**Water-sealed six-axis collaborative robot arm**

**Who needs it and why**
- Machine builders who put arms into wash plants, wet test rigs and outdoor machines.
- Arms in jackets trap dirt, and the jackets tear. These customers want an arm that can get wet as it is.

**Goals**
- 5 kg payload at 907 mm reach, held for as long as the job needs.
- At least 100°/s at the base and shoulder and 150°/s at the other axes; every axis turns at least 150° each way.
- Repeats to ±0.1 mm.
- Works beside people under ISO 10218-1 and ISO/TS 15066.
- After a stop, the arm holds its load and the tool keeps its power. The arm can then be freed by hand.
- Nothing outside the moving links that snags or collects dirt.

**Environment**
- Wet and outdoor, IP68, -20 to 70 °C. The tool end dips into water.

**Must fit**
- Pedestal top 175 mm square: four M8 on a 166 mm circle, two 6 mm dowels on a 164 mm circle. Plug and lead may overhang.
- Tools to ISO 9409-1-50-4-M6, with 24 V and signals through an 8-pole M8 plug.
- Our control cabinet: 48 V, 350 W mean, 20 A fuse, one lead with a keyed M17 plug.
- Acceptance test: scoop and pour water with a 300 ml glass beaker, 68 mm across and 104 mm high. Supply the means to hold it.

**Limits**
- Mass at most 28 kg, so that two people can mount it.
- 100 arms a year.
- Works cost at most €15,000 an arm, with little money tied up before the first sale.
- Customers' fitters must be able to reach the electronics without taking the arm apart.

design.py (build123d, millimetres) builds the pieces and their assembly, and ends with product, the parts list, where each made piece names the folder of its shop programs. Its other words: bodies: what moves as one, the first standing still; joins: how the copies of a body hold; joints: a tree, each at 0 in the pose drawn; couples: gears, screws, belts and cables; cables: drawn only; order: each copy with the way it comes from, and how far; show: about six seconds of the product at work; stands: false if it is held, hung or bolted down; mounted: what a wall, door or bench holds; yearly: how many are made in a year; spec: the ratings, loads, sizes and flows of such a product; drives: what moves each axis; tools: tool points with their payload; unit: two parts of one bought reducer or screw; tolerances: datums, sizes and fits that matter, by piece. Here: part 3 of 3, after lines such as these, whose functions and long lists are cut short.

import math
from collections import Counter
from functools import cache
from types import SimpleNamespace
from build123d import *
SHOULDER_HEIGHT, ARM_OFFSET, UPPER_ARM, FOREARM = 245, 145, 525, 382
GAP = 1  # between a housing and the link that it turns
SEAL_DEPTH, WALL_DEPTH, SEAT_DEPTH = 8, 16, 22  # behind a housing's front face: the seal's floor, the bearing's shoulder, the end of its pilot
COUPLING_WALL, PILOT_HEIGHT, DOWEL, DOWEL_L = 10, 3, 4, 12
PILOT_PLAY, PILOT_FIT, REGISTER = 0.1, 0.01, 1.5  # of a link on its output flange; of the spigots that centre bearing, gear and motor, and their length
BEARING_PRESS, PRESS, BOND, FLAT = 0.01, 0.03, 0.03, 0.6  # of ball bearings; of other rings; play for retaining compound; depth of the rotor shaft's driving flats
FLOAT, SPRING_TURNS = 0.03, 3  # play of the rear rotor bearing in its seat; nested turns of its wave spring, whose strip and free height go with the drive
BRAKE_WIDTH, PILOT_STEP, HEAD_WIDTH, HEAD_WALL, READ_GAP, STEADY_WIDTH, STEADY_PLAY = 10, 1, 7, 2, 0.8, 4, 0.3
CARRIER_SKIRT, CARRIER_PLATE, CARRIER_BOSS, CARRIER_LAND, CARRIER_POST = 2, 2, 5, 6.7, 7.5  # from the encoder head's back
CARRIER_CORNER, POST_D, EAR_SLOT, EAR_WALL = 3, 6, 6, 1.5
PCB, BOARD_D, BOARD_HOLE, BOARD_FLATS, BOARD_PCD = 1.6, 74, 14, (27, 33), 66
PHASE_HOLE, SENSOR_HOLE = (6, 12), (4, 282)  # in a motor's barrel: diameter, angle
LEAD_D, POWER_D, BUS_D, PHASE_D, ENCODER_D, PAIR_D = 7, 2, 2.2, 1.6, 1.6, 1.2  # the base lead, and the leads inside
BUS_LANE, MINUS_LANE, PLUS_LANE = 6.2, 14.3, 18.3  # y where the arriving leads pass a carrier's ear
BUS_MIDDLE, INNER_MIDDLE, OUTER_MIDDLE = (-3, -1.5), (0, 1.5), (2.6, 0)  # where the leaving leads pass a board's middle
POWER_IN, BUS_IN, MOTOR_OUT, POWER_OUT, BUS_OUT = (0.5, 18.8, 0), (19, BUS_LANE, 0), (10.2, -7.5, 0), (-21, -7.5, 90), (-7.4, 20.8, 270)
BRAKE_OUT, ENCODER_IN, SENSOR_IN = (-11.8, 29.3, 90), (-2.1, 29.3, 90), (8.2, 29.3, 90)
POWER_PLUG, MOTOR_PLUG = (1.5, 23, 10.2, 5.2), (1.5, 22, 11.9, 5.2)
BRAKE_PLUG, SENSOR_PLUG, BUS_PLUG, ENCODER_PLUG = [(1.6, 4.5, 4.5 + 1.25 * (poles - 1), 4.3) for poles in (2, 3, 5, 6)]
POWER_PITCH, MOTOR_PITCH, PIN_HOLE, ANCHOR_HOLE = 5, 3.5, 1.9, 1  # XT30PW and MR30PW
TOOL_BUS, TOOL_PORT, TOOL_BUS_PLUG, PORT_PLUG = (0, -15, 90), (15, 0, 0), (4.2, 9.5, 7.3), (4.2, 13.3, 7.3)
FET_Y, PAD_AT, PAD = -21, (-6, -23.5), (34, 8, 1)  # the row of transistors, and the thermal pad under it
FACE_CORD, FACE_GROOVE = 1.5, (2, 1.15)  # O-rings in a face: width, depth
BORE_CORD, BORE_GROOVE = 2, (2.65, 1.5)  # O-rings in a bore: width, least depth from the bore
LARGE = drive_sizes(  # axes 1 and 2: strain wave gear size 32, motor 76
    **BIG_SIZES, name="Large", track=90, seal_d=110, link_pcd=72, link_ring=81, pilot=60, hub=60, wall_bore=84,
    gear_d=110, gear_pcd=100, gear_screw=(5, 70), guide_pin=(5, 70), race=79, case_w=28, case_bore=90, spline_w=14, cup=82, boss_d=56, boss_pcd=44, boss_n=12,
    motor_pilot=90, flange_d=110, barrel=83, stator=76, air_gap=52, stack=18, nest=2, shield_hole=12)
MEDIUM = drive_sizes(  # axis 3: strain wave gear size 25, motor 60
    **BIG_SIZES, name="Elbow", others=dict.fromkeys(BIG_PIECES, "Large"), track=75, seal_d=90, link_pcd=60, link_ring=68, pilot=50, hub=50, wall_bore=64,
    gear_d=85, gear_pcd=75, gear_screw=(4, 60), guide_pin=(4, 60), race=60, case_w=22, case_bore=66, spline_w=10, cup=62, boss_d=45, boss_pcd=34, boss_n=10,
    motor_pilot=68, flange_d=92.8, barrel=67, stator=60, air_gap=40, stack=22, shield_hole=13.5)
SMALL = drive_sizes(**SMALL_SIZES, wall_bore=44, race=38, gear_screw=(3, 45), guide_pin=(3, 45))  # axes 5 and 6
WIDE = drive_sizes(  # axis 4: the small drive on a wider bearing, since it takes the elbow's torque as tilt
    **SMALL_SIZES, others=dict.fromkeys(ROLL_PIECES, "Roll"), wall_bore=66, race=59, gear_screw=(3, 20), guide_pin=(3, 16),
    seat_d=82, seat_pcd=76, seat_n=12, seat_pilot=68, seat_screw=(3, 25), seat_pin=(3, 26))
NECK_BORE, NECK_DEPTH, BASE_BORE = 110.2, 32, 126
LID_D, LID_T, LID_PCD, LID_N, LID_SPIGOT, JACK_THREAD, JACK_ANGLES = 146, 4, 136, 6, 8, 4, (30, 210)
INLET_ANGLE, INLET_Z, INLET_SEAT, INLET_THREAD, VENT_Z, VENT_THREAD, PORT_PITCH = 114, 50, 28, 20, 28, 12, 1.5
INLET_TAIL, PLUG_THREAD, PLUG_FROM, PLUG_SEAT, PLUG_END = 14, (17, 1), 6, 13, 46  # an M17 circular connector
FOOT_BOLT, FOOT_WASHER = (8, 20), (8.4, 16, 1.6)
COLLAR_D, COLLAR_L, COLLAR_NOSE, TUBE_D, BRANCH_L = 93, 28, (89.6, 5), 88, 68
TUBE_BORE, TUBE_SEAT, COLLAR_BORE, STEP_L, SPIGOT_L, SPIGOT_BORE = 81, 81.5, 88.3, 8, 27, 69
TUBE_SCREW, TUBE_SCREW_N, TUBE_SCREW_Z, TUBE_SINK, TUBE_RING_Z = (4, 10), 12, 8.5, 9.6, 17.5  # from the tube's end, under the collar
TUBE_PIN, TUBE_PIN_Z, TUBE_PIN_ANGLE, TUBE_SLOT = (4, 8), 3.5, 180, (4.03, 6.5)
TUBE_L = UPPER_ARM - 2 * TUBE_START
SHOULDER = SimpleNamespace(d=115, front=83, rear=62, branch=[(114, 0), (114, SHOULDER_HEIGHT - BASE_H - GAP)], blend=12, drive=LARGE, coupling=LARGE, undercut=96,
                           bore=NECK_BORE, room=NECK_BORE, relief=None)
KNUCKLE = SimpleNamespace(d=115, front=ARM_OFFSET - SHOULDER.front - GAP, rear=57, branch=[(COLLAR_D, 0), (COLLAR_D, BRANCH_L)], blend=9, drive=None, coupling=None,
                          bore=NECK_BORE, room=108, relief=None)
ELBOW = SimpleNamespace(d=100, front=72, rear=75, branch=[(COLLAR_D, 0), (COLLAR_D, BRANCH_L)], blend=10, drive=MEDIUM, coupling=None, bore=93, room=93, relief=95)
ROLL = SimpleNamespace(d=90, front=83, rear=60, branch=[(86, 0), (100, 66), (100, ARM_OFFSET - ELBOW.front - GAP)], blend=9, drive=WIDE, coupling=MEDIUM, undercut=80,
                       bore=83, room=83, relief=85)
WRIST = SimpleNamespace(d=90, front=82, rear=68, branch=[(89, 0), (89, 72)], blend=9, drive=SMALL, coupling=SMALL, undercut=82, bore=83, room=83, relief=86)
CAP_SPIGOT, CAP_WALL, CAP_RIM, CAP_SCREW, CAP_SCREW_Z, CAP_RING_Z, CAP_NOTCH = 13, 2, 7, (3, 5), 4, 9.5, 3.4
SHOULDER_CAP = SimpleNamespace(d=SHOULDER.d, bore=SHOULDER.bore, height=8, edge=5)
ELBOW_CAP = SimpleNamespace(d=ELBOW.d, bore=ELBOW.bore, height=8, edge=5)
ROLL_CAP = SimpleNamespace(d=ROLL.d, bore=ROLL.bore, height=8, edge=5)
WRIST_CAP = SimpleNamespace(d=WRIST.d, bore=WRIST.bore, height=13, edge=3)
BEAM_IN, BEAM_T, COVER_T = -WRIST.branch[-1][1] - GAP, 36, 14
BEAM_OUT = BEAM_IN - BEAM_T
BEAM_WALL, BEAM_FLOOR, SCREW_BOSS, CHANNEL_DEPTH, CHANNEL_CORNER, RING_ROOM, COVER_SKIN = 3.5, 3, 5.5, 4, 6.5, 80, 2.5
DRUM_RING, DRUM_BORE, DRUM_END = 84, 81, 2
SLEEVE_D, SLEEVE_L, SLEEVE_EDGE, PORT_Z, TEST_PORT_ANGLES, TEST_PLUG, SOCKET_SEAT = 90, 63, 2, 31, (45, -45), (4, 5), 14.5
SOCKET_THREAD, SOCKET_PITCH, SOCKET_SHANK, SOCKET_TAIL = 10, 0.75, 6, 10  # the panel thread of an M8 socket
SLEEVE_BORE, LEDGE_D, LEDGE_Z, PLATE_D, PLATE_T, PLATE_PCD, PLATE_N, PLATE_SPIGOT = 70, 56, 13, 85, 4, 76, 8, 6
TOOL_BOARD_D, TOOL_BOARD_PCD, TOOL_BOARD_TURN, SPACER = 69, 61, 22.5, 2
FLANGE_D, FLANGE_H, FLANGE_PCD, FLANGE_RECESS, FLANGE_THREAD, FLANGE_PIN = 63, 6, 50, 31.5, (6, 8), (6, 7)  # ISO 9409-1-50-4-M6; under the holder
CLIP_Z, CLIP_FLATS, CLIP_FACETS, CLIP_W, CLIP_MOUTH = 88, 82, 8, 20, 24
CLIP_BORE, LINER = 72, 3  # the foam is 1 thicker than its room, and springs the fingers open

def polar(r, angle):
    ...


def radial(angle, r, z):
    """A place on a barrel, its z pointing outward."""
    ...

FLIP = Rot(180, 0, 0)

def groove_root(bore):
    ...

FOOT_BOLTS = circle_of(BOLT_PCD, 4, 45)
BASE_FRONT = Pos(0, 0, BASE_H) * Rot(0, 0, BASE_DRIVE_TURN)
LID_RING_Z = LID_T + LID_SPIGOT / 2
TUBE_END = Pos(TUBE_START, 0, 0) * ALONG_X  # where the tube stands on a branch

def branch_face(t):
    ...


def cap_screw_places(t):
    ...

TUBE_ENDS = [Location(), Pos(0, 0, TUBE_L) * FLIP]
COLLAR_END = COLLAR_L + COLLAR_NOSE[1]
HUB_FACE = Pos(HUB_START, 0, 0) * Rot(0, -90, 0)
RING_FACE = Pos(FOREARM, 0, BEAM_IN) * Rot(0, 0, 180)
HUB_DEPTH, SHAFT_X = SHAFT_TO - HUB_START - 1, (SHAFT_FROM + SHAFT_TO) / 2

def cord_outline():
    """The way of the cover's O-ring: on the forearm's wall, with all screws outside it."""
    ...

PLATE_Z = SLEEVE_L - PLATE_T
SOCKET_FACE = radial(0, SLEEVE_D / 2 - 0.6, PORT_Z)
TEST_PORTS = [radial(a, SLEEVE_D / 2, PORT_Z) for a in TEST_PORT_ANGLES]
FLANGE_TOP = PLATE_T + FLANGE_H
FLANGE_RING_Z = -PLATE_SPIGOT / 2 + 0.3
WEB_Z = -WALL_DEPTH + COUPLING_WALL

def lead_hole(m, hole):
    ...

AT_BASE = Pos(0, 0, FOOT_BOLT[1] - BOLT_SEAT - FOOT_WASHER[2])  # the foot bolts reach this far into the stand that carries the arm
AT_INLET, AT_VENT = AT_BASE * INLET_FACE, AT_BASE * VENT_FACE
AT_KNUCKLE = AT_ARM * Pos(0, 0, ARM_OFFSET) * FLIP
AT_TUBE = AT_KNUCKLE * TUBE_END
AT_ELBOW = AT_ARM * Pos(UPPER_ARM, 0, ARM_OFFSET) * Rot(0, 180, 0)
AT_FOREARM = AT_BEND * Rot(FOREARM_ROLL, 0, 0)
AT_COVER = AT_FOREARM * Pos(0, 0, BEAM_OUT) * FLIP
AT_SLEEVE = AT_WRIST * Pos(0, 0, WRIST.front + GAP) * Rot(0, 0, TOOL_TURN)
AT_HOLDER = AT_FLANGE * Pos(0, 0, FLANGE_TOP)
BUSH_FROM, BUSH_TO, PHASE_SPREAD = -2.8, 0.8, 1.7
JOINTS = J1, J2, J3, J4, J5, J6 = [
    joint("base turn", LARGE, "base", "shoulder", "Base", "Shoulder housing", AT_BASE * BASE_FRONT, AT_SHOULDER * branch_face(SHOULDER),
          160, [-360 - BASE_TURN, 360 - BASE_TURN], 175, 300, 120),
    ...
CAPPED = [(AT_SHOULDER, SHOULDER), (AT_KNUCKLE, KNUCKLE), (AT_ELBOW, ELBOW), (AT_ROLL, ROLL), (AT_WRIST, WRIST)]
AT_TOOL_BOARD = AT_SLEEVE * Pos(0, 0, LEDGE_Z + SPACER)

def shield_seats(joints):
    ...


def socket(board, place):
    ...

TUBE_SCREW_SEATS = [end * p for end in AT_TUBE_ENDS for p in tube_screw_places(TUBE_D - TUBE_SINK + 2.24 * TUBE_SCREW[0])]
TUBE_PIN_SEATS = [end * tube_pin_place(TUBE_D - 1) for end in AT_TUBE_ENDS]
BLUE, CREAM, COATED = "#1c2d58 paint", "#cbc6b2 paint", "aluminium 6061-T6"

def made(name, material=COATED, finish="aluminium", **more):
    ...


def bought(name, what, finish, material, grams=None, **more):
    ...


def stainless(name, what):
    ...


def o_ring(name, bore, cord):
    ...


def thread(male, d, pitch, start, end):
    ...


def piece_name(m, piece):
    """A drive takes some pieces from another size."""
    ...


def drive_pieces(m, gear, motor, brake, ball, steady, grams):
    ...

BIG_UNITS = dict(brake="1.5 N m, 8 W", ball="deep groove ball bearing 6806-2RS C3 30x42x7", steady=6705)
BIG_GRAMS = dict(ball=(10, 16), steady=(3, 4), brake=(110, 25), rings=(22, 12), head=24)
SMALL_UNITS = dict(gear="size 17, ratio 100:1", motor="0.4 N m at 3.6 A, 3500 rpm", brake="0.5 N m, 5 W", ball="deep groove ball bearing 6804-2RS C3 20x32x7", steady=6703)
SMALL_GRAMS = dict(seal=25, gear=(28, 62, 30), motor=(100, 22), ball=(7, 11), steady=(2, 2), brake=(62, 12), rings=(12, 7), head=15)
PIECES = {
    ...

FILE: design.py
    **made("Shoulder cap", finish=CREAM), **made("Elbow cap", finish=CREAM), **made("Roll cap", finish=CREAM), **made("Wrist cap", finish=CREAM),
    **made("Socket ring", "PA12", "black plastic"), **made("Beaker holder", "PA12", "black plastic"), **made("Drive board", "FR4", "green plastic"), **made("Tool board", "FR4", "green plastic"),
    **bought("Clip liner", f"self-adhesive closed-cell EPDM foam strip {CLIP_W} x {LINER}", "black rubber", "foam"),
    **bought("Beaker", "glass beaker 300 ml", "clear", "glass", 90, prop=True),
    **drive_pieces(LARGE, "size 32, ratio 160:1", "1.5 N m at 11 A, 3500 rpm", **BIG_UNITS, grams=dict(BIG_GRAMS, seal=45, gear=(150, 400, 340), crossed=(430, 400), motor=(380, 140))),
    **drive_pieces(MEDIUM, "size 25, ratio 100:1", "1.2 N m at 9 A, 3500 rpm", **BIG_UNITS, grams=dict(BIG_GRAMS, seal=30, gear=(75, 190, 135), crossed=(210, 250), motor=(285, 60))),
    **drive_pieces(WIDE, **SMALL_UNITS, grams=dict(SMALL_GRAMS, crossed=(215, 195))),
    **drive_pieces(SMALL, **SMALL_UNITS, grams=dict(SMALL_GRAMS, crossed=(78, 122))),
    "Roll bearing screw": {"bought": "ISO4762 M{}x{}".format(*WIDE.seat_screw)}, "Roll bearing pin": {"bought": "ISO2338 {}x{}".format(*WIDE.seat_pin)},
    "Coupling dowel": {"bought": f"ISO2338 {DOWEL}x{DOWEL_L}"},
    "Board screw": {"bought": "ISO4762 M3x8"},  # these, the tube's and all outside screws: with medium thread locker, which also keeps water out of their threads
    "Tube screw": {"bought": "ISO10642 M{}x{}".format(*TUBE_SCREW)}, "Tube pin": {"bought": "ISO2338 {}x{}".format(*TUBE_PIN)},
    **bought("Thermal pad", "soft silicone thermal pad {} x {} x {}, 6 W/mK, self-adhesive".format(*PAD), "grey rubber", "silicone", 0.9),
    **bought("Board spacer", f"spacer sleeve 3.2 x 6 x {SPACER}", "aluminium", "aluminium 6061-T6"),
    **bought("Lead bush", f"silicone bush for three leads of {PHASE_D} mm and a {PHASE_HOLE[0]} mm hole", "black rubber", "silicone"),
    **bought("Sensor bush", f"silicone bush for a {PAIR_D} mm lead and a {SENSOR_HOLE[0]} mm hole", "black rubber", "silicone"),
    **bought("Carrier grommet", f"slit oval grommet for three leads of {POWER_D} mm and a {EAR_SLOT} mm slot", "black rubber", "silicone"),
    **bought("Drive board grommet", f"slit grommet for three leads of {POWER_D} mm and a {BOARD_HOLE} mm hole", "black rubber", "silicone"),
    **bought("Tool board grommet", f"slit grommet for a {BUS_D} mm lead and a {BOARD_HOLE} mm hole", "black rubber", "silicone"),
    # Each socket is drawn in one with its plug; the plug belongs to the lead, and comes off by hand
    **bought("Power connector", "XT30PW right-angle board connector with its plug, 15 A, 30 A peak", "yellow plastic", "PA6", 2.5),
    **bought("Phase connector", "MR30PW right-angle 3-pole board connector with its plug, 15 A, 30 A peak", "yellow plastic", "PA6", 3),
    **bought("Bus connector", "JST GH right-angle 5-pole connector with its plug", "white plastic", "PA6", 0.4),
    **bought("Coil connector", "JST GH right-angle 2-pole connector with its plug", "white plastic", "PA6", 0.2),
    **bought("Thermistor connector", "JST GH right-angle 3-pole connector with its plug", "white plastic", "PA6", 0.3),
    **bought("Feedback connector", "JST GH right-angle 6-pole connector with its plug", "white plastic", "PA6", 0.4),
    **bought("Tool bus connector", "JST GH upright 5-pole connector with its plug", "white plastic", "PA6", 0.4),
    **bought("Port connector", "JST GH upright 8-pole connector with its plug", "white plastic", "PA6", 0.6),
    **{k: v for name, bore in (("Shoulder cap", SHOULDER.bore), ("Elbow cap", ELBOW.bore), ("Wrist cap", WRIST.bore), ("Tube", COLLAR_BORE), ("Lid", BASE_BORE), ("Flange", SLEEVE_BORE))
       for k, v in o_ring(f"{name} O-ring", groove_root(bore), BORE_CORD).items()},
    **o_ring("Drum O-ring", DRUM_RING, FACE_CORD),
    **bought("Cover O-ring", f"O-ring {cord_outline().outer_wire().length / math.pi - FACE_CORD:.0f} x {FACE_CORD} FKM", "black rubber", "rubber FKM"),
    **stainless("Cap set screw", "ISO4026 M{}x{}".format(*CAP_SCREW)), **bought("Test port plug", "ISO4026 M{}x{}".format(*TEST_PLUG), "blackened steel", "stainless steel 316"),
    **stainless("Lid screw", "ISO10642 M3x10"), **stainless("Cover screw", "ISO4762 M3x16"), **stainless("Drum screw", "ISO4762 M3x30"),
    **bought("Holder sleeve", "flanged compression limiter for M6, 4 long", "stainless steel", "stainless steel 316"), **stainless("Holder screw", "ISO4762 M6x12"), **stainless("Foot washer", "ISO7089 M8"), **stainless("Foot bolt", "ISO4762 M{}x{}".format(*FOOT_BOLT)),
    **bought("Base socket", "M17 keyed panel socket, M20 x 1.5 with O-ring, 2 x 20 A, 5 signals and earth, with leads, IP68", "stainless steel", "stainless steel 316", 35,
             threads=[thread(True, INLET_THREAD, PORT_PITCH, (0, 0, 0), (0, 0, -8)), thread(True, *PLUG_THREAD, (0, 0, 4), (0, 0, PLUG_SEAT))]),
    **bought("Base plug", "M17 keyed cable plug, screened, 2 x 20 A, 5 signals and earth, IP68", "stainless steel", "stainless steel 316", 50,
             threads=[thread(False, *PLUG_THREAD, (0, 0, PLUG_FROM), (0, 0, PLUG_SEAT))]),
    **bought("Membrane vent", "PTFE membrane vent M12 x 1.5 with O-ring, IP68", "stainless steel", "stainless steel 316", 12, threads=[thread(True, VENT_THREAD, PORT_PITCH, (0, 0, 0), (0, 0, -8))]),
    **bought("Tool socket", "M8 8-pole panel socket with O-ring and slotted sealing cap, IP68, 24 V 1 A", "black plastic", "PA6-GF30", 6,
             threads=[thread(True, SOCKET_THREAD, SOCKET_PITCH, (0, 0, 0), (0, 0, -SOCKET_SHANK))]),
}


def numbered(piece, first, count):
    return [f"{piece}-{first + k + 1}" for k in range(count)]


TAKEN = Counter()


def take(piece, count=1):
    """The next copies of a piece."""
    TAKEN[piece] += count
    return numbered(piece, TAKEN[piece] - count, count)


def parts_of(m):
    """The copies in the next drive."""
    own = lambda piece, count=1: take(piece_name(m, piece), count)
    return SimpleNamespace(
        seal=own("lip seal"), flange=own("output flange"), tube=own("cable tube"), o_ring=own("coupling O-ring"), dowel=take("Coupling dowel"),
        link_screws=own("coupling screw", m.link_n), inner=own("output bearing inner ring"), outer=own("output bearing outer ring"), pin=own("guide pin"),
        seat_pin=take("Roll bearing pin") if m.seat_screw else [], seat_screws=take("Roll bearing screw", m.seat_n) if m.seat_screw else [],
        cup=own("flexspline"), spline=own("circular spline"), cam=own("wave generator"), cup_screws=own("flexspline screw", m.boss_n), case=own("gear case"),
        gear_screws=own("gear screw", m.gear_n), barrel=own("motor housing"), stator=own("stator"), rotor=own("rotor"), shaft=own("rotor shaft"),
        inners=own("rotor bearing inner ring", 2), outers=own("rotor bearing outer ring", 2), spring=own("wave spring"), shield=own("end shield"),
        shield_screws=own("shield screw", 3), brake=own("brake body"), disc=own("brake disc"), motor_ring=own("motor encoder ring"), output_ring=own("output encoder ring"),
        head=own("encoder head"), carrier=own("board carrier"), steady_inner=own("steady bearing inner ring"), steady_outer=own("steady bearing outer ring"),
        brake_screws=own("brake screw", 3), pad=take("Thermal pad"), board=take("Drive board"), board_screws=take("Board screw", 3),
        v_ring=own("V-ring"), bushes=take("Lead bush") + take("Sensor bush"), grommet=take("Drive board grommet"), ear_grommet=take("Carrier grommet"),
        plugs=take("Power connector", 2) + take("Bus connector", 2) + take("Phase connector") + take("Coil connector") + take("Feedback connector") + take("Thermistor connector"))


for j in JOINTS:
    j.parts = parts_of(j.m)


def point(frame, x=0, y=0, z=0):
    return [round(v, 3) for v in (frame * Pos(x, y, z)).position]


def way(frame, x=0, y=0, z=1):
    return [round(v, 6) for v in ((frame * Pos(x, y, z)).position - frame.position).normalized()]


def put(what, frame, travel, z=1):
    """A step of the order: the copies come along a frame's z."""
    return {"put": what, "from": way(frame, z=z), "travel": travel}


CAPS = [("Shoulder cap-1", "Shoulder cap O-ring-1"), ("Shoulder cap-2", "Shoulder cap O-ring-2"), ("Elbow cap-1", "Elbow cap O-ring-1"),
        ("Roll cap-1", "Wrist cap O-ring-1"), ("Wrist cap-1", "Wrist cap O-ring-2")]
CAP_COPIES = [[*CAPS[k], *numbered("Cap set screw", 2 * k, 2)] for k in range(len(CAPS))]
TOOL_PLUGS, TOOL_BOARD_SCREWS = ["Tool bus connector-1", "Port connector-1"], take("Board screw", 4)
TUBE_SCREWS, TUBE_RINGS, TUBE_PINS, COLLARS = take("Tube screw", 2 * TUBE_SCREW_N), take("Tube O-ring", 4), take("Tube pin", 2), take("Tube collar", 2)
TEST_PLUGS = numbered("Test port plug", 0, len(TEST_PORTS))
BODIES = {
    "base": [],
    "shoulder": ["Shoulder housing-1", *CAP_COPIES[0]],
    "upper arm": ["Arm knuckle-1", "Upper arm tube-1", "Elbow housing-1", *TUBE_SCREWS, *TUBE_RINGS, *TUBE_PINS, *COLLARS, *CAP_COPIES[1], *CAP_COPIES[2]],
    "elbow": ["Roll housing-1", *CAP_COPIES[3]],
    "forearm": ["Forearm-1", "Cover O-ring-1", "Forearm cover-1", "Wrist drum cover-1", "Drum O-ring-1", *numbered("Cover screw", 0, 5), *numbered("Drum screw", 0, 4)],
    "wrist": ["Wrist housing-1", *CAP_COPIES[4]],
    "tool": ["Tool sleeve-1", "Tool flange-1", "Flange O-ring-1", "Tool board-1", *TOOL_PLUGS, *TOOL_BOARD_SCREWS, *numbered("Lid screw", LID_N, PLATE_N),
             "Tool board grommet-1", *numbered("Board spacer", 0, 4), *TEST_PLUGS, "Tool socket-1", "Socket ring-1", "Beaker holder-1", "Clip liner-1", *numbered("Holder sleeve", 0, 4), *numbered("Holder screw", 0, 4), "Beaker-1"],
}
JOINS = [*[["Upper arm tube-1", tee, "glue"] for tee in ("Arm knuckle-1", "Elbow housing-1")],  # the screws carry the arm; retaining compound only takes up the spigots' play
         [TUBE_PINS[0], "Arm knuckle-1", "press"], [TUBE_PINS[1], "Elbow housing-1", "press"],
         *[[plug, "Tool sleeve-1", "glue"] for plug in TEST_PLUGS],  # thread sealant, which makes them watertight
         ["Socket ring-1", "Tool sleeve-1", "glue"],  # soft silicone, which can be cut again
         ["Clip liner-1", "Beaker holder-1", "glue"],
         ["Tool board grommet-1", "Tool board-1", "press"], *[[plug, "Tool board-1", "solder"] for plug in TOOL_PLUGS]]
# Glue in the drives is retaining compound: high strength at stator and rotor, elsewhere medium, which a puller parts.
for j in JOINTS:
    p = j.parts
    BODIES[j.fixed] += (p.seal + p.outer + p.pin + p.seat_pin + p.seat_screws + p.spline + p.case + p.gear_screws + p.barrel + p.stator + p.outers + p.spring + p.shield + p.shield_screws
                        + p.brake + p.head + p.carrier + p.steady_outer + p.brake_screws + p.pad + p.board + p.board_screws + p.plugs + p.bushes + p.grommet + p.ear_grommet)
    BODIES[j.moving] += p.flange + p.tube + p.o_ring + p.dowel + p.link_screws + p.inner + p.cup + p.cup_screws + p.v_ring + p.output_ring + p.steady_inner
    BODIES[j.rotor] = p.shaft + p.rotor + p.cam + p.inners + p.disc + p.motor_ring
    JOINS += [[*p.seal, j.housing, "press"], [*p.tube, *p.flange, "press"], [*p.dowel, *p.flange, "press"], [*p.output_ring, *p.tube, "glue"], [*p.v_ring, *p.tube, "press"],
              *([[*p.seat_pin, j.housing, "press"], [*p.pin, *p.case, "press"]] if p.seat_pin else [[*p.pin, j.housing, "press"]]),
              [*p.stator, *p.barrel, "glue"], [p.outers[0], *p.barrel, "press"], *[[bush, *p.barrel, "press"] for bush in p.bushes],
              *[[c, *p.shaft, "press"] for c in p.inners + p.cam], *[[c, *p.shaft, "glue"] for c in p.rotor + p.disc + p.motor_ring],
              [*p.steady_inner, *p.output_ring, "press"], [*p.ear_grommet, *p.carrier, "press"], [*p.pad, *p.carrier, "glue"],
              *[[plug, *p.board, "solder"] for plug in p.plugs], [*p.grommet, *p.board, "press"]]
BODIES["base"] = ["Base-1", *BODIES["base"]]


def drive_steps(j):
    """The next link gets its output flange and is offered to the housing's front; the drive is built up from the rear along its guide pin, every screw along a straight driver."""
    p, n, m = j.parts, j.name, j.m
    front = lambda what, travel=30: put(what, j.at, travel)
    rear = lambda what, travel=175: put(what, j.at, travel, -1)
    case = [{"group": f"{n} case", "steps": [{"put": p.case}, rear(p.pin, 20)]}, rear([f"@{n} case"]), rear(p.seat_screws)] if p.seat_pin else [rear(p.case)]
    return [
        rear(p.seat_pin or p.pin), front(p.seal),
        {"group": f"{n} flange", "steps": [{"put": p.flange}, front(p.tube, 150), front(p.dowel)]},
        {"group": f"{n} link", "steps": [{"put": [j.link]}, rear(p.o_ring, 10), rear([f"@{n} flange"], 20), rear(p.link_screws, 150)]},
        front([f"@{n} link"], 150), rear(p.inner + p.outer), rear(p.cup), rear(p.cup_screws), rear(p.v_ring), *case, rear(p.spline),
        {"group": f"{n} shaft", "steps": [{"put": p.shaft}, rear(p.rotor, 60), rear([p.inners[1], p.outers[1]], 30)]},
        {"group": f"{n} motor", "steps": [{"put": p.barrel}, rear([p.inners[0], p.outers[0]], 60), rear(p.stator, 50),
                                          *[put([bush], j.at * lead_hole(m, hole), 10) for bush, hole in zip(p.bushes, (PHASE_HOLE, SENSOR_HOLE))], rear([f"@{n} shaft"], 75),
                                          rear(p.spring, 30), rear(p.shield, 30), *[put([s], at, 15) for s, at in zip(p.shield_screws, shield_seats([j]))], front(p.cam, 15)]},
        rear([f"@{n} motor"]), rear(p.gear_screws), rear(p.brake + p.disc, 70), rear(p.motor_ring, 70), rear(p.output_ring, 70), rear(p.head, 70),
        rear(p.steady_inner + p.steady_outer, 70), {"group": f"{n} carrier", "steps": [{"put": p.carrier}, rear(p.pad, 10)]},
        rear([f"@{n} carrier"], 70), rear(p.brake_screws, 70), rear(p.ear_grommet, 70),
        {"group": f"{n} board", "steps": [{"put": p.board}, rear(p.plugs, 10), rear(p.grommet, 20)]},
        rear([f"@{n} board"], 50), rear(p.board_screws, 50)]


def tube_screw_steps(end):
    return [put([s], at, 15) for s, at in list(zip(TUBE_SCREWS, TUBE_SCREW_SEATS))[end * TUBE_SCREW_N:(end + 1) * TUBE_SCREW_N]]


def cap_steps(k):
    (at, t), (cap, seal, *screws) = CAPPED[k], CAP_COPIES[k]
    return [{"group": f"cap {k + 1}", "steps": [{"put": [cap]}, put([seal], at, 10)]}, put([f"@cap {k + 1}"], at, 30, -1),
            *[put([s], at * place, 10) for s, place in zip(screws, cap_screw_places(t))]]


# The leads are threaded and plugged in as each carrier and board goes on
# The elbow's collar goes on before the O-ring behind its nose, and waits further down the tube until the screws under it are tight.
COLLAR_ASIDE = {"aside": {COLLARS[1]: [-COLLAR_END * v for v in way(AT_TUBE)]}}

ORDER = [
    {"put": ["Base-1"]}, put(["Base socket-1"], AT_INLET, 20), put(["Membrane vent-1"], AT_VENT, 15), *drive_steps(J1), *drive_steps(J2),
    put([TUBE_RINGS[0]], AT_TUBE, 40), put([TUBE_PINS[0]], TUBE_PIN_SEATS[0], 15),
    {"group": "tube", "steps": [{"put": ["Upper arm tube-1"]}, put([TUBE_RINGS[1]], AT_TUBE, 25, -1)]}, put(["@tube"], AT_TUBE, 35), *tube_screw_steps(0),
    put([COLLARS[0]], AT_TUBE, TUBE_L + 15), put([COLLARS[1]], AT_TUBE, 40), {**put([TUBE_RINGS[3]], AT_TUBE, 25), **COLLAR_ASIDE},
    {"group": "elbow housing", "steps": [{"put": ["Elbow housing-1"]}, put([TUBE_RINGS[2]], AT_TUBE, 40, -1), put([TUBE_PINS[1]], TUBE_PIN_SEATS[1], 15)]},
    *[{**step, **COLLAR_ASIDE} for step in (put(["@elbow housing"], AT_TUBE, 35), *tube_screw_steps(1))],
    *drive_steps(J3), *drive_steps(J4), *drive_steps(J5), *drive_steps(J6),
    {"group": "tool board", "steps": [{"put": ["Tool board-1"]}, put(TOOL_PLUGS, AT_SLEEVE, 10), put(["Tool board grommet-1"], AT_SLEEVE, 20)]},
    put(numbered("Board spacer", 0, 4), AT_SLEEVE, 60), put(["@tool board"], AT_SLEEVE, 60), put(TOOL_BOARD_SCREWS, AT_SLEEVE, 60),
    put(["Tool socket-1"], AT_SLEEVE * SOCKET_FACE, 20), put(["Socket ring-1"], AT_SLEEVE * SOCKET_FACE, 20), *[put([plug], AT_SLEEVE * at, 10) for plug, at in zip(TEST_PLUGS, TEST_PORTS)],
    {"group": "tool flange", "steps": [{"put": ["Tool flange-1"]}, put(["Flange O-ring-1"], AT_SLEEVE, 10, -1)]}, put(["@tool flange"], AT_SLEEVE, 20),
    put(numbered("Lid screw", LID_N, PLATE_N), AT_SLEEVE, 20),
    {"group": "cover", "steps": [{"put": ["Forearm cover-1"]}, put(["Cover O-ring-1"], AT_COVER, 10, -1)]}, put(["@cover"], AT_COVER, 110), put(numbered("Cover screw", 0, 5), AT_COVER, 25),
    {"group": "drum", "steps": [{"put": ["Wrist drum cover-1"]}, put(["Drum O-ring-1"], AT_COVER, 10, -1)]}, put(["@drum"], AT_COVER, 100), put(numbered("Drum screw", 0, 4), AT_COVER, 110),
    *[step for k in range(len(CAPS)) for step in cap_steps(k)],
    {"group": "lid", "steps": [{"put": ["Base lid-1"]}, put(["Lid O-ring-1"], AT_BASE, 10)]}, put(["@lid"], AT_BASE, 20, -1), put(numbered("Lid screw", 0, LID_N), AT_BASE, 15, -1),
    *[{"put": [f"{piece}-{k + 1}"], "path": [[0, 0, FOOT_BOLT[1] + 5], [x, y, 0]]} for piece in ("Foot washer", "Foot bolt") for k, (x, y) in enumerate(FOOT_BOLTS)],
    put(["Base plug-1"], AT_INLET, 15), put(["Beaker holder-1"], AT_HOLDER, 15), *[put(numbered(f"Holder {piece}", 0, 4), AT_HOLDER, 20) for piece in ("sleeve", "screw")],
    put(["Clip liner-1"], AT_HOLDER * Rot(90, 0, 0), 25), put(["Beaker-1"], AT_HOLDER * Rot(90, 0, 0), 80),
]

REAR, FORWARD, INWARD, OUTWARD = (0, 0, -1), (0, 0, 1), (-1, 0, 0), (1, 0, 0)
UP, DOWN = FORWARD, REAR  # over a board


def core(d, finish, plug, inlet, outlet, pin, lane, middle):
    """One of the three leads that run from board to board. pin: how far to the left of its inlet's middle it lies."""
    return SimpleNamespace(d=d, finish=finish, plug=plug, inlet=inlet, outlet=outlet, pin=pin, lane=lane, middle=middle)


BUS = core(BUS_D, "blue rubber", BUS_PLUG, BUS_IN, BUS_OUT, 0, BUS_LANE, BUS_MIDDLE)
MINUS = core(POWER_D, "black rubber", POWER_PLUG, POWER_IN, POWER_OUT, -POWER_PITCH / 2, MINUS_LANE, OUTER_MIDDLE)
PLUS = core(POWER_D, "red rubber", POWER_PLUG, POWER_IN, POWER_OUT, POWER_PITCH / 2, PLUS_LANE, INNER_MIDDLE)
LOOP_H, LOOP_Y = 6.6, 26  # the power pair's loop, over the plugs and under the shoulder's cap


def via(body, frame, at, heading):
    return [body, point(frame, *at), way(frame, *heading)]


def bend(d):
    return 3 * d + 0.3


def mouth(board, place, plug, pin=0):
    """Where a lead leaves a lying plug, along x."""
    return socket(board, place) * Pos(plug[1] - 0.3, pin, plug[3] / 2)


def unit_lead(j, d, finish, start, skin, z, place, plug, pin=0, angle=None, aside=0):
    """From the radius `start` in motor, brake or encoder straight out through its skin, back past the board's edge, and in a quarter turn into its plug."""
    end, r = mouth(j.board, place, plug, pin), bend(d)
    x, y, _ = (j.at.inverse() * end * Pos(r, 0, 0)).position
    out, clear = j.at * radial(math.degrees(math.atan2(y, x)) if angle is None else angle, 0, z), max(skin, math.hypot(x, y) - r)
    return {"d": d, "finish": finish, "through": [via(j.fixed, out, (0, aside, start), FORWARD), via(j.fixed, out, (0, aside, clear), FORWARD), via(j.fixed, out, (r, aside, clear + r), OUTWARD),
                                                  via(j.fixed, end, (r, 0, -r), UP), via(j.fixed, end, (0, 0, 0), INWARD)]}


def drive_leads(j):
    m, winding = j.m, (j.m.stator / 2 - 1.6, j.m.barrel / 2 + BUSH_TO, j.m.z_lead)
    return [*[unit_lead(j, PHASE_D, "orange rubber", *winding, MOTOR_OUT, MOTOR_PLUG, k * MOTOR_PITCH, PHASE_HOLE[1], -k * PHASE_SPREAD) for k in (-1, 0, 1)],
            unit_lead(j, PAIR_D, "white rubber", *winding, SENSOR_IN, SENSOR_PLUG, angle=SENSOR_HOLE[1]),
            unit_lead(j, PAIR_D, "yellow rubber", m.brake_d / 2 - 0.1, m.brake_d / 2, m.z_brake - BRAKE_WIDTH / 2, BRAKE_OUT, BRAKE_PLUG),
            unit_lead(j, ENCODER_D, "grey rubber", m.head_d / 2 - 0.1, m.head_d / 2, m.z_encoder - 2, ENCODER_IN, ENCODER_PLUG)]


def arriving(j, c):
    """Through the grommet in the carrier's ear, and into the inlet."""
    return [*[via(j.fixed, j.carrier, (j.m.ear_x, c.lane, z), UP) for z in (-CARRIER_SKIRT - 1, CARRIER_PLATE + 1)], via(j.fixed, mouth(j.board, c.inlet, c.plug, c.pin), (0, 0, 0), INWARD)]


def leaving(j, c):
    """From a board's outlet over to its middle, and through the cable tube to the output flange."""
    (x, y), r, start = c.middle, bend(c.d), mouth(j.board, c.outlet, c.plug, -c.pin)
    over = lambda at, heading: via(j.fixed, j.board * Pos(0, 0, PCB), at, heading)
    if c is BUS:
        loop = [over((x, y + r, r - 1), (0, -1, 0)), over((x, y, -1), DOWN)]
    else:
        left = c.outlet[0] + c.pin
        loop = [over(((left + x) / 2, LOOP_Y - 1.5 - 0.6 * c.pin, LOOP_H), OUTWARD), over((x, 13, LOOP_H), (0, -1, 0)), over((x, y + r, LOOP_H), (0, -1, 0)), over((x, y, LOOP_H - r), DOWN)]
    return [via(j.fixed, start, (0, 0, 0), OUTWARD), *loop, over((x, y, -PCB - 1.5), DOWN), via(j.moving, j.at, (x, -y, WEB_Z + 2), FORWARD)]


def harness(c):
    """One core from the base's socket from board to board; the bus goes on to the tool."""
    y, lane_r = -c.lane, math.hypot(LARGE.ear_x, c.lane)
    wide = (LARGE.barrel / 2 + 2.5) / lane_r  # the shoulder's motor is wider than its carrier
    arm = lambda frame, at, heading: via("upper arm", frame, at, heading)
    beam = lambda at, heading: via("forearm", AT_FOREARM, at, heading)
    tool = lambda at, heading: via("tool", AT_TOOL_BOARD, at, heading)
    near = c.lane - MINUS_LANE  # where the cores lie side by side
    drop = FOREARM - math.sqrt((RING_ROOM / 2 - 3) ** 2 - c.lane ** 2)  # where they turn down beside the wrist's gear
    runs = [
        [via("base", AT_INLET, (0, -near / 2, -INLET_TAIL), REAR), *arriving(J1, c)],
        [*leaving(J1, c), via(J2.fixed, J2.at, (wide * LARGE.ear_x, wide * y, LARGE.z_brake + 2), REAR), *arriving(J2, c)],
        [*leaving(J2, c), arm(AT_KNUCKLE, (45, near, 0), OUTWARD), arm(AT_ELBOW, (140, -near, 0), INWARD), arm(AT_ELBOW, (BRANCH_L, y / 2, -8), INWARD), *arriving(J3, c)],
        [*leaving(J3, c), *arriving(J4, c)],
        [*leaving(J4, c), beam((SHAFT_X - 22, near, 0), OUTWARD), beam((SHAFT_X, near, -22), REAR), beam((SHAFT_X, near, BEAM_IN - 2), REAR), beam((SHAFT_X + 20, near, BEAM_IN - 22), OUTWARD),
         beam((260, near, BEAM_IN - 22), OUTWARD), beam((drop - 12.5, c.lane, BEAM_OUT + 1.5), OUTWARD), beam((drop, c.lane, BEAM_OUT - 11), REAR),
         beam((drop, c.lane, BEAM_IN + SMALL.z_collar), REAR), *arriving(J5, c)],
        [*leaving(J5, c), *arriving(J6, c)],
    ]
    if c is BUS:
        top, half = PCB + TOOL_BUS_PLUG[2] - 0.3, -TOOL_BUS[1] / 2
        runs.append([*leaving(J6, c), tool((0, 0, -1.5), UP), tool((0, 0, top), UP), tool((0, -half, top + half), (0, -1, 0)), tool((*TOOL_BUS[:2], top), DOWN)])
    return [{"d": c.d, "finish": c.finish, "through": run} for run in runs]


BASE_LEAD = {"d": LEAD_D, "finish": "#c9c9c4 plastic", "through": [
    via("base", AT_INLET, (0, 0, PLUG_END), FORWARD), via("base", AT_BASE, (-66, 122, 87), (-0.8, 0.1, 0.6)),
    via("base", AT_BASE, (-90, 122, 98), (-1, 0, 0)), via("base", AT_BASE, (-112, 123, 74), (0, 0, -1)), via("base", AT_BASE, (-94, 122, LEAD_D / 2), (0.3, 0, -1))]}
PORT_LEAD = {"d": BUS_D, "finish": "grey rubber", "through": [
    via("tool", AT_TOOL_BOARD, (*TOOL_PORT[:2], PCB + PORT_PLUG[2] - 0.3), UP), via("tool", AT_SLEEVE, (TOOL_PORT[0] + 7.5, 0, PORT_Z), OUTWARD), via("tool", AT_SLEEVE * SOCKET_FACE, (0, 0, -SOCKET_TAIL), FORWARD)]}


# ---------------------------------------------------------------- tolerances: the bands lie on the sizes as drawn
def fit(dia, z, band, frame=Location(), angle=0):
    """A round fit about a frame's z."""
    return {"at": point(frame, *polar(dia / 2, angle), z), "size": band, "ra": 0.8}


def level(dia, z, angle=0):
    """A face that sets a gap or a preload."""
    return {"at": [*polar(dia / 2, angle), z], "place": 0.05}


def drawing(datum, *features):
    """datum: a point on the face that the piece seats on."""
    return {"general": "ISO 2768-mK", "datums": [list(datum)], "features": list(features)}


def seat_fits(m, front):
    return point(front, *polar(m.seat_pcd / 2, -180 / m.seat_n), -WALL_DEPTH), fit(m.seat_d, -WALL_DEPTH - 2, "H7", front), fit(m.seal_d, -SEAL_DEPTH / 2, "H8", front)


def pilot_fit(m, face):
    return fit(m.pilot, -COUPLING_WALL / 2, "H7", face)


def tee_fits(t):
    front = Pos(0, 0, t.front)
    first = seat_fits(t.drive, front) if t.drive else ((t.d / 2 - 4, 0, t.front), pilot_fit(LARGE, front))
    branch = [pilot_fit(t.coupling, branch_face(t))] if t.coupling else [fit(TUBE_SEAT - BOND, SPIGOT_L - 5, "h7", TUBE_END), fit(TUBE_D, -1.5, "h9", TUBE_END)]
    return drawing(*first, *branch, fit(t.bore, CAP_RING_Z + 1 - t.rear, "H8", angle=180))


def cap_fits(c):
    return drawing((c.d / 2 - 1, 0, 0), fit(c.bore - 0.1, CAP_SPIGOT - 1.5, "h8"), fit(groove_root(c.bore), CAP_RING_Z, "h9"))


def drive_fits(m):
    n, between = lambda piece: piece_name(m, piece), -180 / m.gear_n
    return {
        n("gear case"): drawing((*polar(m.seat_pcd / 2, -180 / m.seat_n), m.z_cup), *([fit(m.seat_pilot, m.z_cup - 1, "H6")] if m.seat_screw else []),
                                fit(m.case_bore, m.z_spline + 1, "H6"), level(m.gear_pcd, m.z_spline, between)),
        n("motor housing"): drawing((*polar(m.gear_pcd / 2, between), m.z_motor), fit(m.bearing_d - BEARING_PRESS, m.z_front - 3, "JS6"), fit(m.stator, m.z_stack - 5, "H7"),
                                    fit(m.motor_pilot - PILOT_FIT, m.z_motor + 0.6, "js6"), level(m.bearing_d - 2, m.z_front), level(m.barrel - 2, m.z_barrel)),
        n("end shield"): drawing((m.barrel / 2 - 1, 0, m.z_barrel), fit(m.bearing_d + FLOAT, m.z_rear - 3, "JS7"), fit(m.stator - PILOT_FIT, m.z_shield - 2, "js6"),
                                 fit(m.brake_d, m.z_brake - 0.4, "H7"), level(m.bearing_d - 3, m.z_barrel)),
        n("rotor shaft"): drawing((m.journal / 2 + 1, 0, m.z_collar), fit(m.journal + BEARING_PRESS, m.z_collar + 3, "js5"), fit(m.journal + BEARING_PRESS, m.z_rear - 3, "js5"),
                                  fit(m.nose + PRESS, m.z_cam + 2, "js5"), fit(m.journal + 1.95, m.z_stack - 3, "js7"), fit(m.nose - BOND, m.z_brake - 3, "js7"), level(m.journal + 1, m.z_rear)),
        n("output flange"): drawing((m.track / 2 - 1, 0, GAP), fit(m.pilot - PILOT_PLAY, GAP + 1, "h8"), fit(m.track, -1, "h8"), fit(m.tube, WEB_Z - 3, "H7")),
        n("cable tube"): drawing((m.tube / 2 + 0.4, 0, WEB_Z), fit(m.tube + PRESS, WEB_Z - 3, "js6"), fit(m.tube - PILOT_FIT, m.z_cup, "js6"), fit(m.tube_end - BOND, m.z_tube + 3, "js7")),
        n("board carrier"): drawing((m.head_d / 2 - 1, 0, 0), fit(m.head_d, -1, "H7"), fit(m.steady[1] + PILOT_FIT, 2, "JS6"))}


TOLERANCES = {
    "Base": drawing(*seat_fits(LARGE, BASE_FRONT), fit(BASE_BORE, LID_RING_Z, "H8")),
    "Base lid": drawing((*polar(LID_PCD / 2, 15), LID_T), fit(BASE_BORE - 0.1, LID_T + 1, "h8"), fit(groove_root(BASE_BORE), LID_RING_Z, "h9")),
    **{k: v for m in (MEDIUM, LARGE, WIDE, SMALL) for k, v in drive_fits(m).items()},
    **{name: tee_fits(t) for name, t in (("Shoulder housing", SHOULDER), ("Arm knuckle", KNUCKLE), ("Elbow housing", ELBOW), ("Roll housing", ROLL), ("Wrist housing", WRIST))},
    **{f"{name} cap": cap_fits(c) for name, c in (("Shoulder", SHOULDER_CAP), ("Elbow", ELBOW_CAP), ("Roll", ROLL_CAP), ("Wrist", WRIST_CAP))},
    "Upper arm tube": drawing((TUBE_D / 2 - 1.5, 0, 0), *[fit(TUBE_SEAT, SPIGOT_L - 5, "H7", end) for end in TUBE_ENDS], level(TUBE_D - 3, TUBE_L)),
    "Tube collar": drawing((COLLAR_D / 2 - 1, 0, 0), fit(COLLAR_BORE, COLLAR_L / 2, "H8")),
    "Forearm": drawing(*seat_fits(SMALL, RING_FACE), pilot_fit(SMALL, HUB_FACE)),
    "Tool sleeve": drawing((SLEEVE_D / 2 - 3, 0, 0), pilot_fit(SMALL, FLIP), fit(SLEEVE_BORE, PLATE_Z + FLANGE_RING_Z, "H8")),
    "Tool flange": drawing((FLANGE_D / 2 - 2, 0, FLANGE_TOP), fit(FLANGE_RECESS, FLANGE_TOP - 3, "H7"), fit(FLANGE_D, FLANGE_TOP - 3, "h8"), fit(SLEEVE_BORE - 0.05, -0.6, "h7"))}

product = {
    "name": "Water-sealed six-axis collaborative robot arm",
    "yearly": 100,
    "pieces": PIECES,
    "bodies": BODIES,
    "joins": JOINS,
    "joints": [{"name": j.name, "type": "hinge", "on": j.fixed, "moves": j.moving, "at": point(j.at, z=j.m.z_cup + j.m.bearing_w / 2), "axis": way(j.at), "range": j.limits} for j in JOINTS]
    + [{"name": j.rotor, "type": "hinge", "on": j.fixed, "moves": j.rotor, "at": point(j.at, z=j.m.z_stack), "axis": way(j.at)} for j in JOINTS],
    "couples": [{"follows": j.rotor, "drive": j.name, "ratio": -j.ratio, "between": j.parts.cam + j.parts.cup, "unit": True} for j in JOINTS],
    # Rated: the motor's lasting torque through a gear of 75% efficiency, and no more than the gear's own rating (size 32: 178 N m, size 25: 87, size 17: 31).
    # Peak, for speeding up: the driver's current limit, set within the gear's repeated peak and, on axes 1 and 2, within the 313 N m of tilt that their bearings allow.
    # Above about 45 C of air the controller lowers the lasting torque, by the thermistors in each winding and bridge.
    "drives": [{"joint": j.name, "by": j.parts.stator + j.parts.rotor, "rated": j.rated, "peak": j.peak, "speed": j.speed, "brake": True} for j in JOINTS],
    "tools": [{"on": "Tool flange-1", "at": point(AT_HOLDER), "payload_kg": 5}],  # holder and beaker are part of it
    # Three rails of 48 V come from the cabinet, which is left out, through the base plug:
    #   Motors: 5.7 A mean and 18 A peak by the controller, 20 A fuse, on the power pair (2 x 1.5 mm2, XT30). It feeds only the bridges; the cabinet's resistor takes the braking energy.
    #   Safe: 0.9 A on the bus lead, lowered to 24 V once the brakes are open. It feeds the brake coils and, by a 12 V follower, the gate drivers; no turning motor can feed it.
    #   Auxiliary: 0.6 A on the bus lead, always on. From it come 3.3 V 0.3 A on each board (controller, CAN, encoders) and 24 V 0.6 A for the tool, which so keeps its grip in a stop.
    # The stop button drops two contactors in the motor rail and a safety relay in the safe rail: the gates go dead and the brakes close, whatever the firmware does.
    # The cabinet's hold-to-run release key feeds the safe rail alone, so that a brake can be opened and the arm moved by hand with the motor rail off.
    # The base lead's braid earths the base through plug and socket; at 48 V the other links need no earth of their own.
    # Each axis: motor (11 A rated and 19 A peak; elbow 9 A and 21 A; wrist 3.6 A and 7 A) on its drive board's bridge by three phase leads (MR30), and its thermistor on an
    #   analogue input by the sensor lead; brake (0.17 A; wrist 0.1 A) on the board's low-side switch by the coil lead; both encoders on the board's SPI input by the feedback lead.
    # The bus lead (CAN pair, 0 V, auxiliary, safe) runs beside the power pair and ends on the tool board; the power pair ends on axis 6's board.
    # Tool socket: 24 V, two inputs, two outputs and one analogue input, on the tool board by the port lead.
    # The leads are loose PTFE cores, those of one signal plug drawn as one; they twist, with 5 mm of slack, between a board's grommet and the next carrier's
    "cables": [BASE_LEAD, *[run for c in (PLUS, MINUS, BUS) for run in harness(c)], *[lead for j in JOINTS for lead in drive_leads(j)], PORT_LEAD],
    "order": ORDER,
    "show": [{"move": dict(zip((j.name for j in JOINTS), pose)), "seconds": seconds} for *pose, seconds in (
        (-30, -10, -20, 90, 70, 60, 1),
        (20, 15, -50, -90, 95, 0, 1.8),
        (25, 30, -50, 0, 20, -5, 1),
        (20, -25, -60, 0, 70, -5, 1.2),
        (0, 0, 0, 0, 0, 0, 1.2))],
    "tolerances": TOLERANCES,
    "stands": False,
    "mounted": ["Base-1", *numbered("Foot bolt", 0, 4)],
    "spec": {"grams": 23200, "volts": 48, "watts": 350, "ip": 68, "celsius": [-20, 70], "use": "wet, outdoor", "mates": [["Tool flange-1", "PCD 50"]]},
}
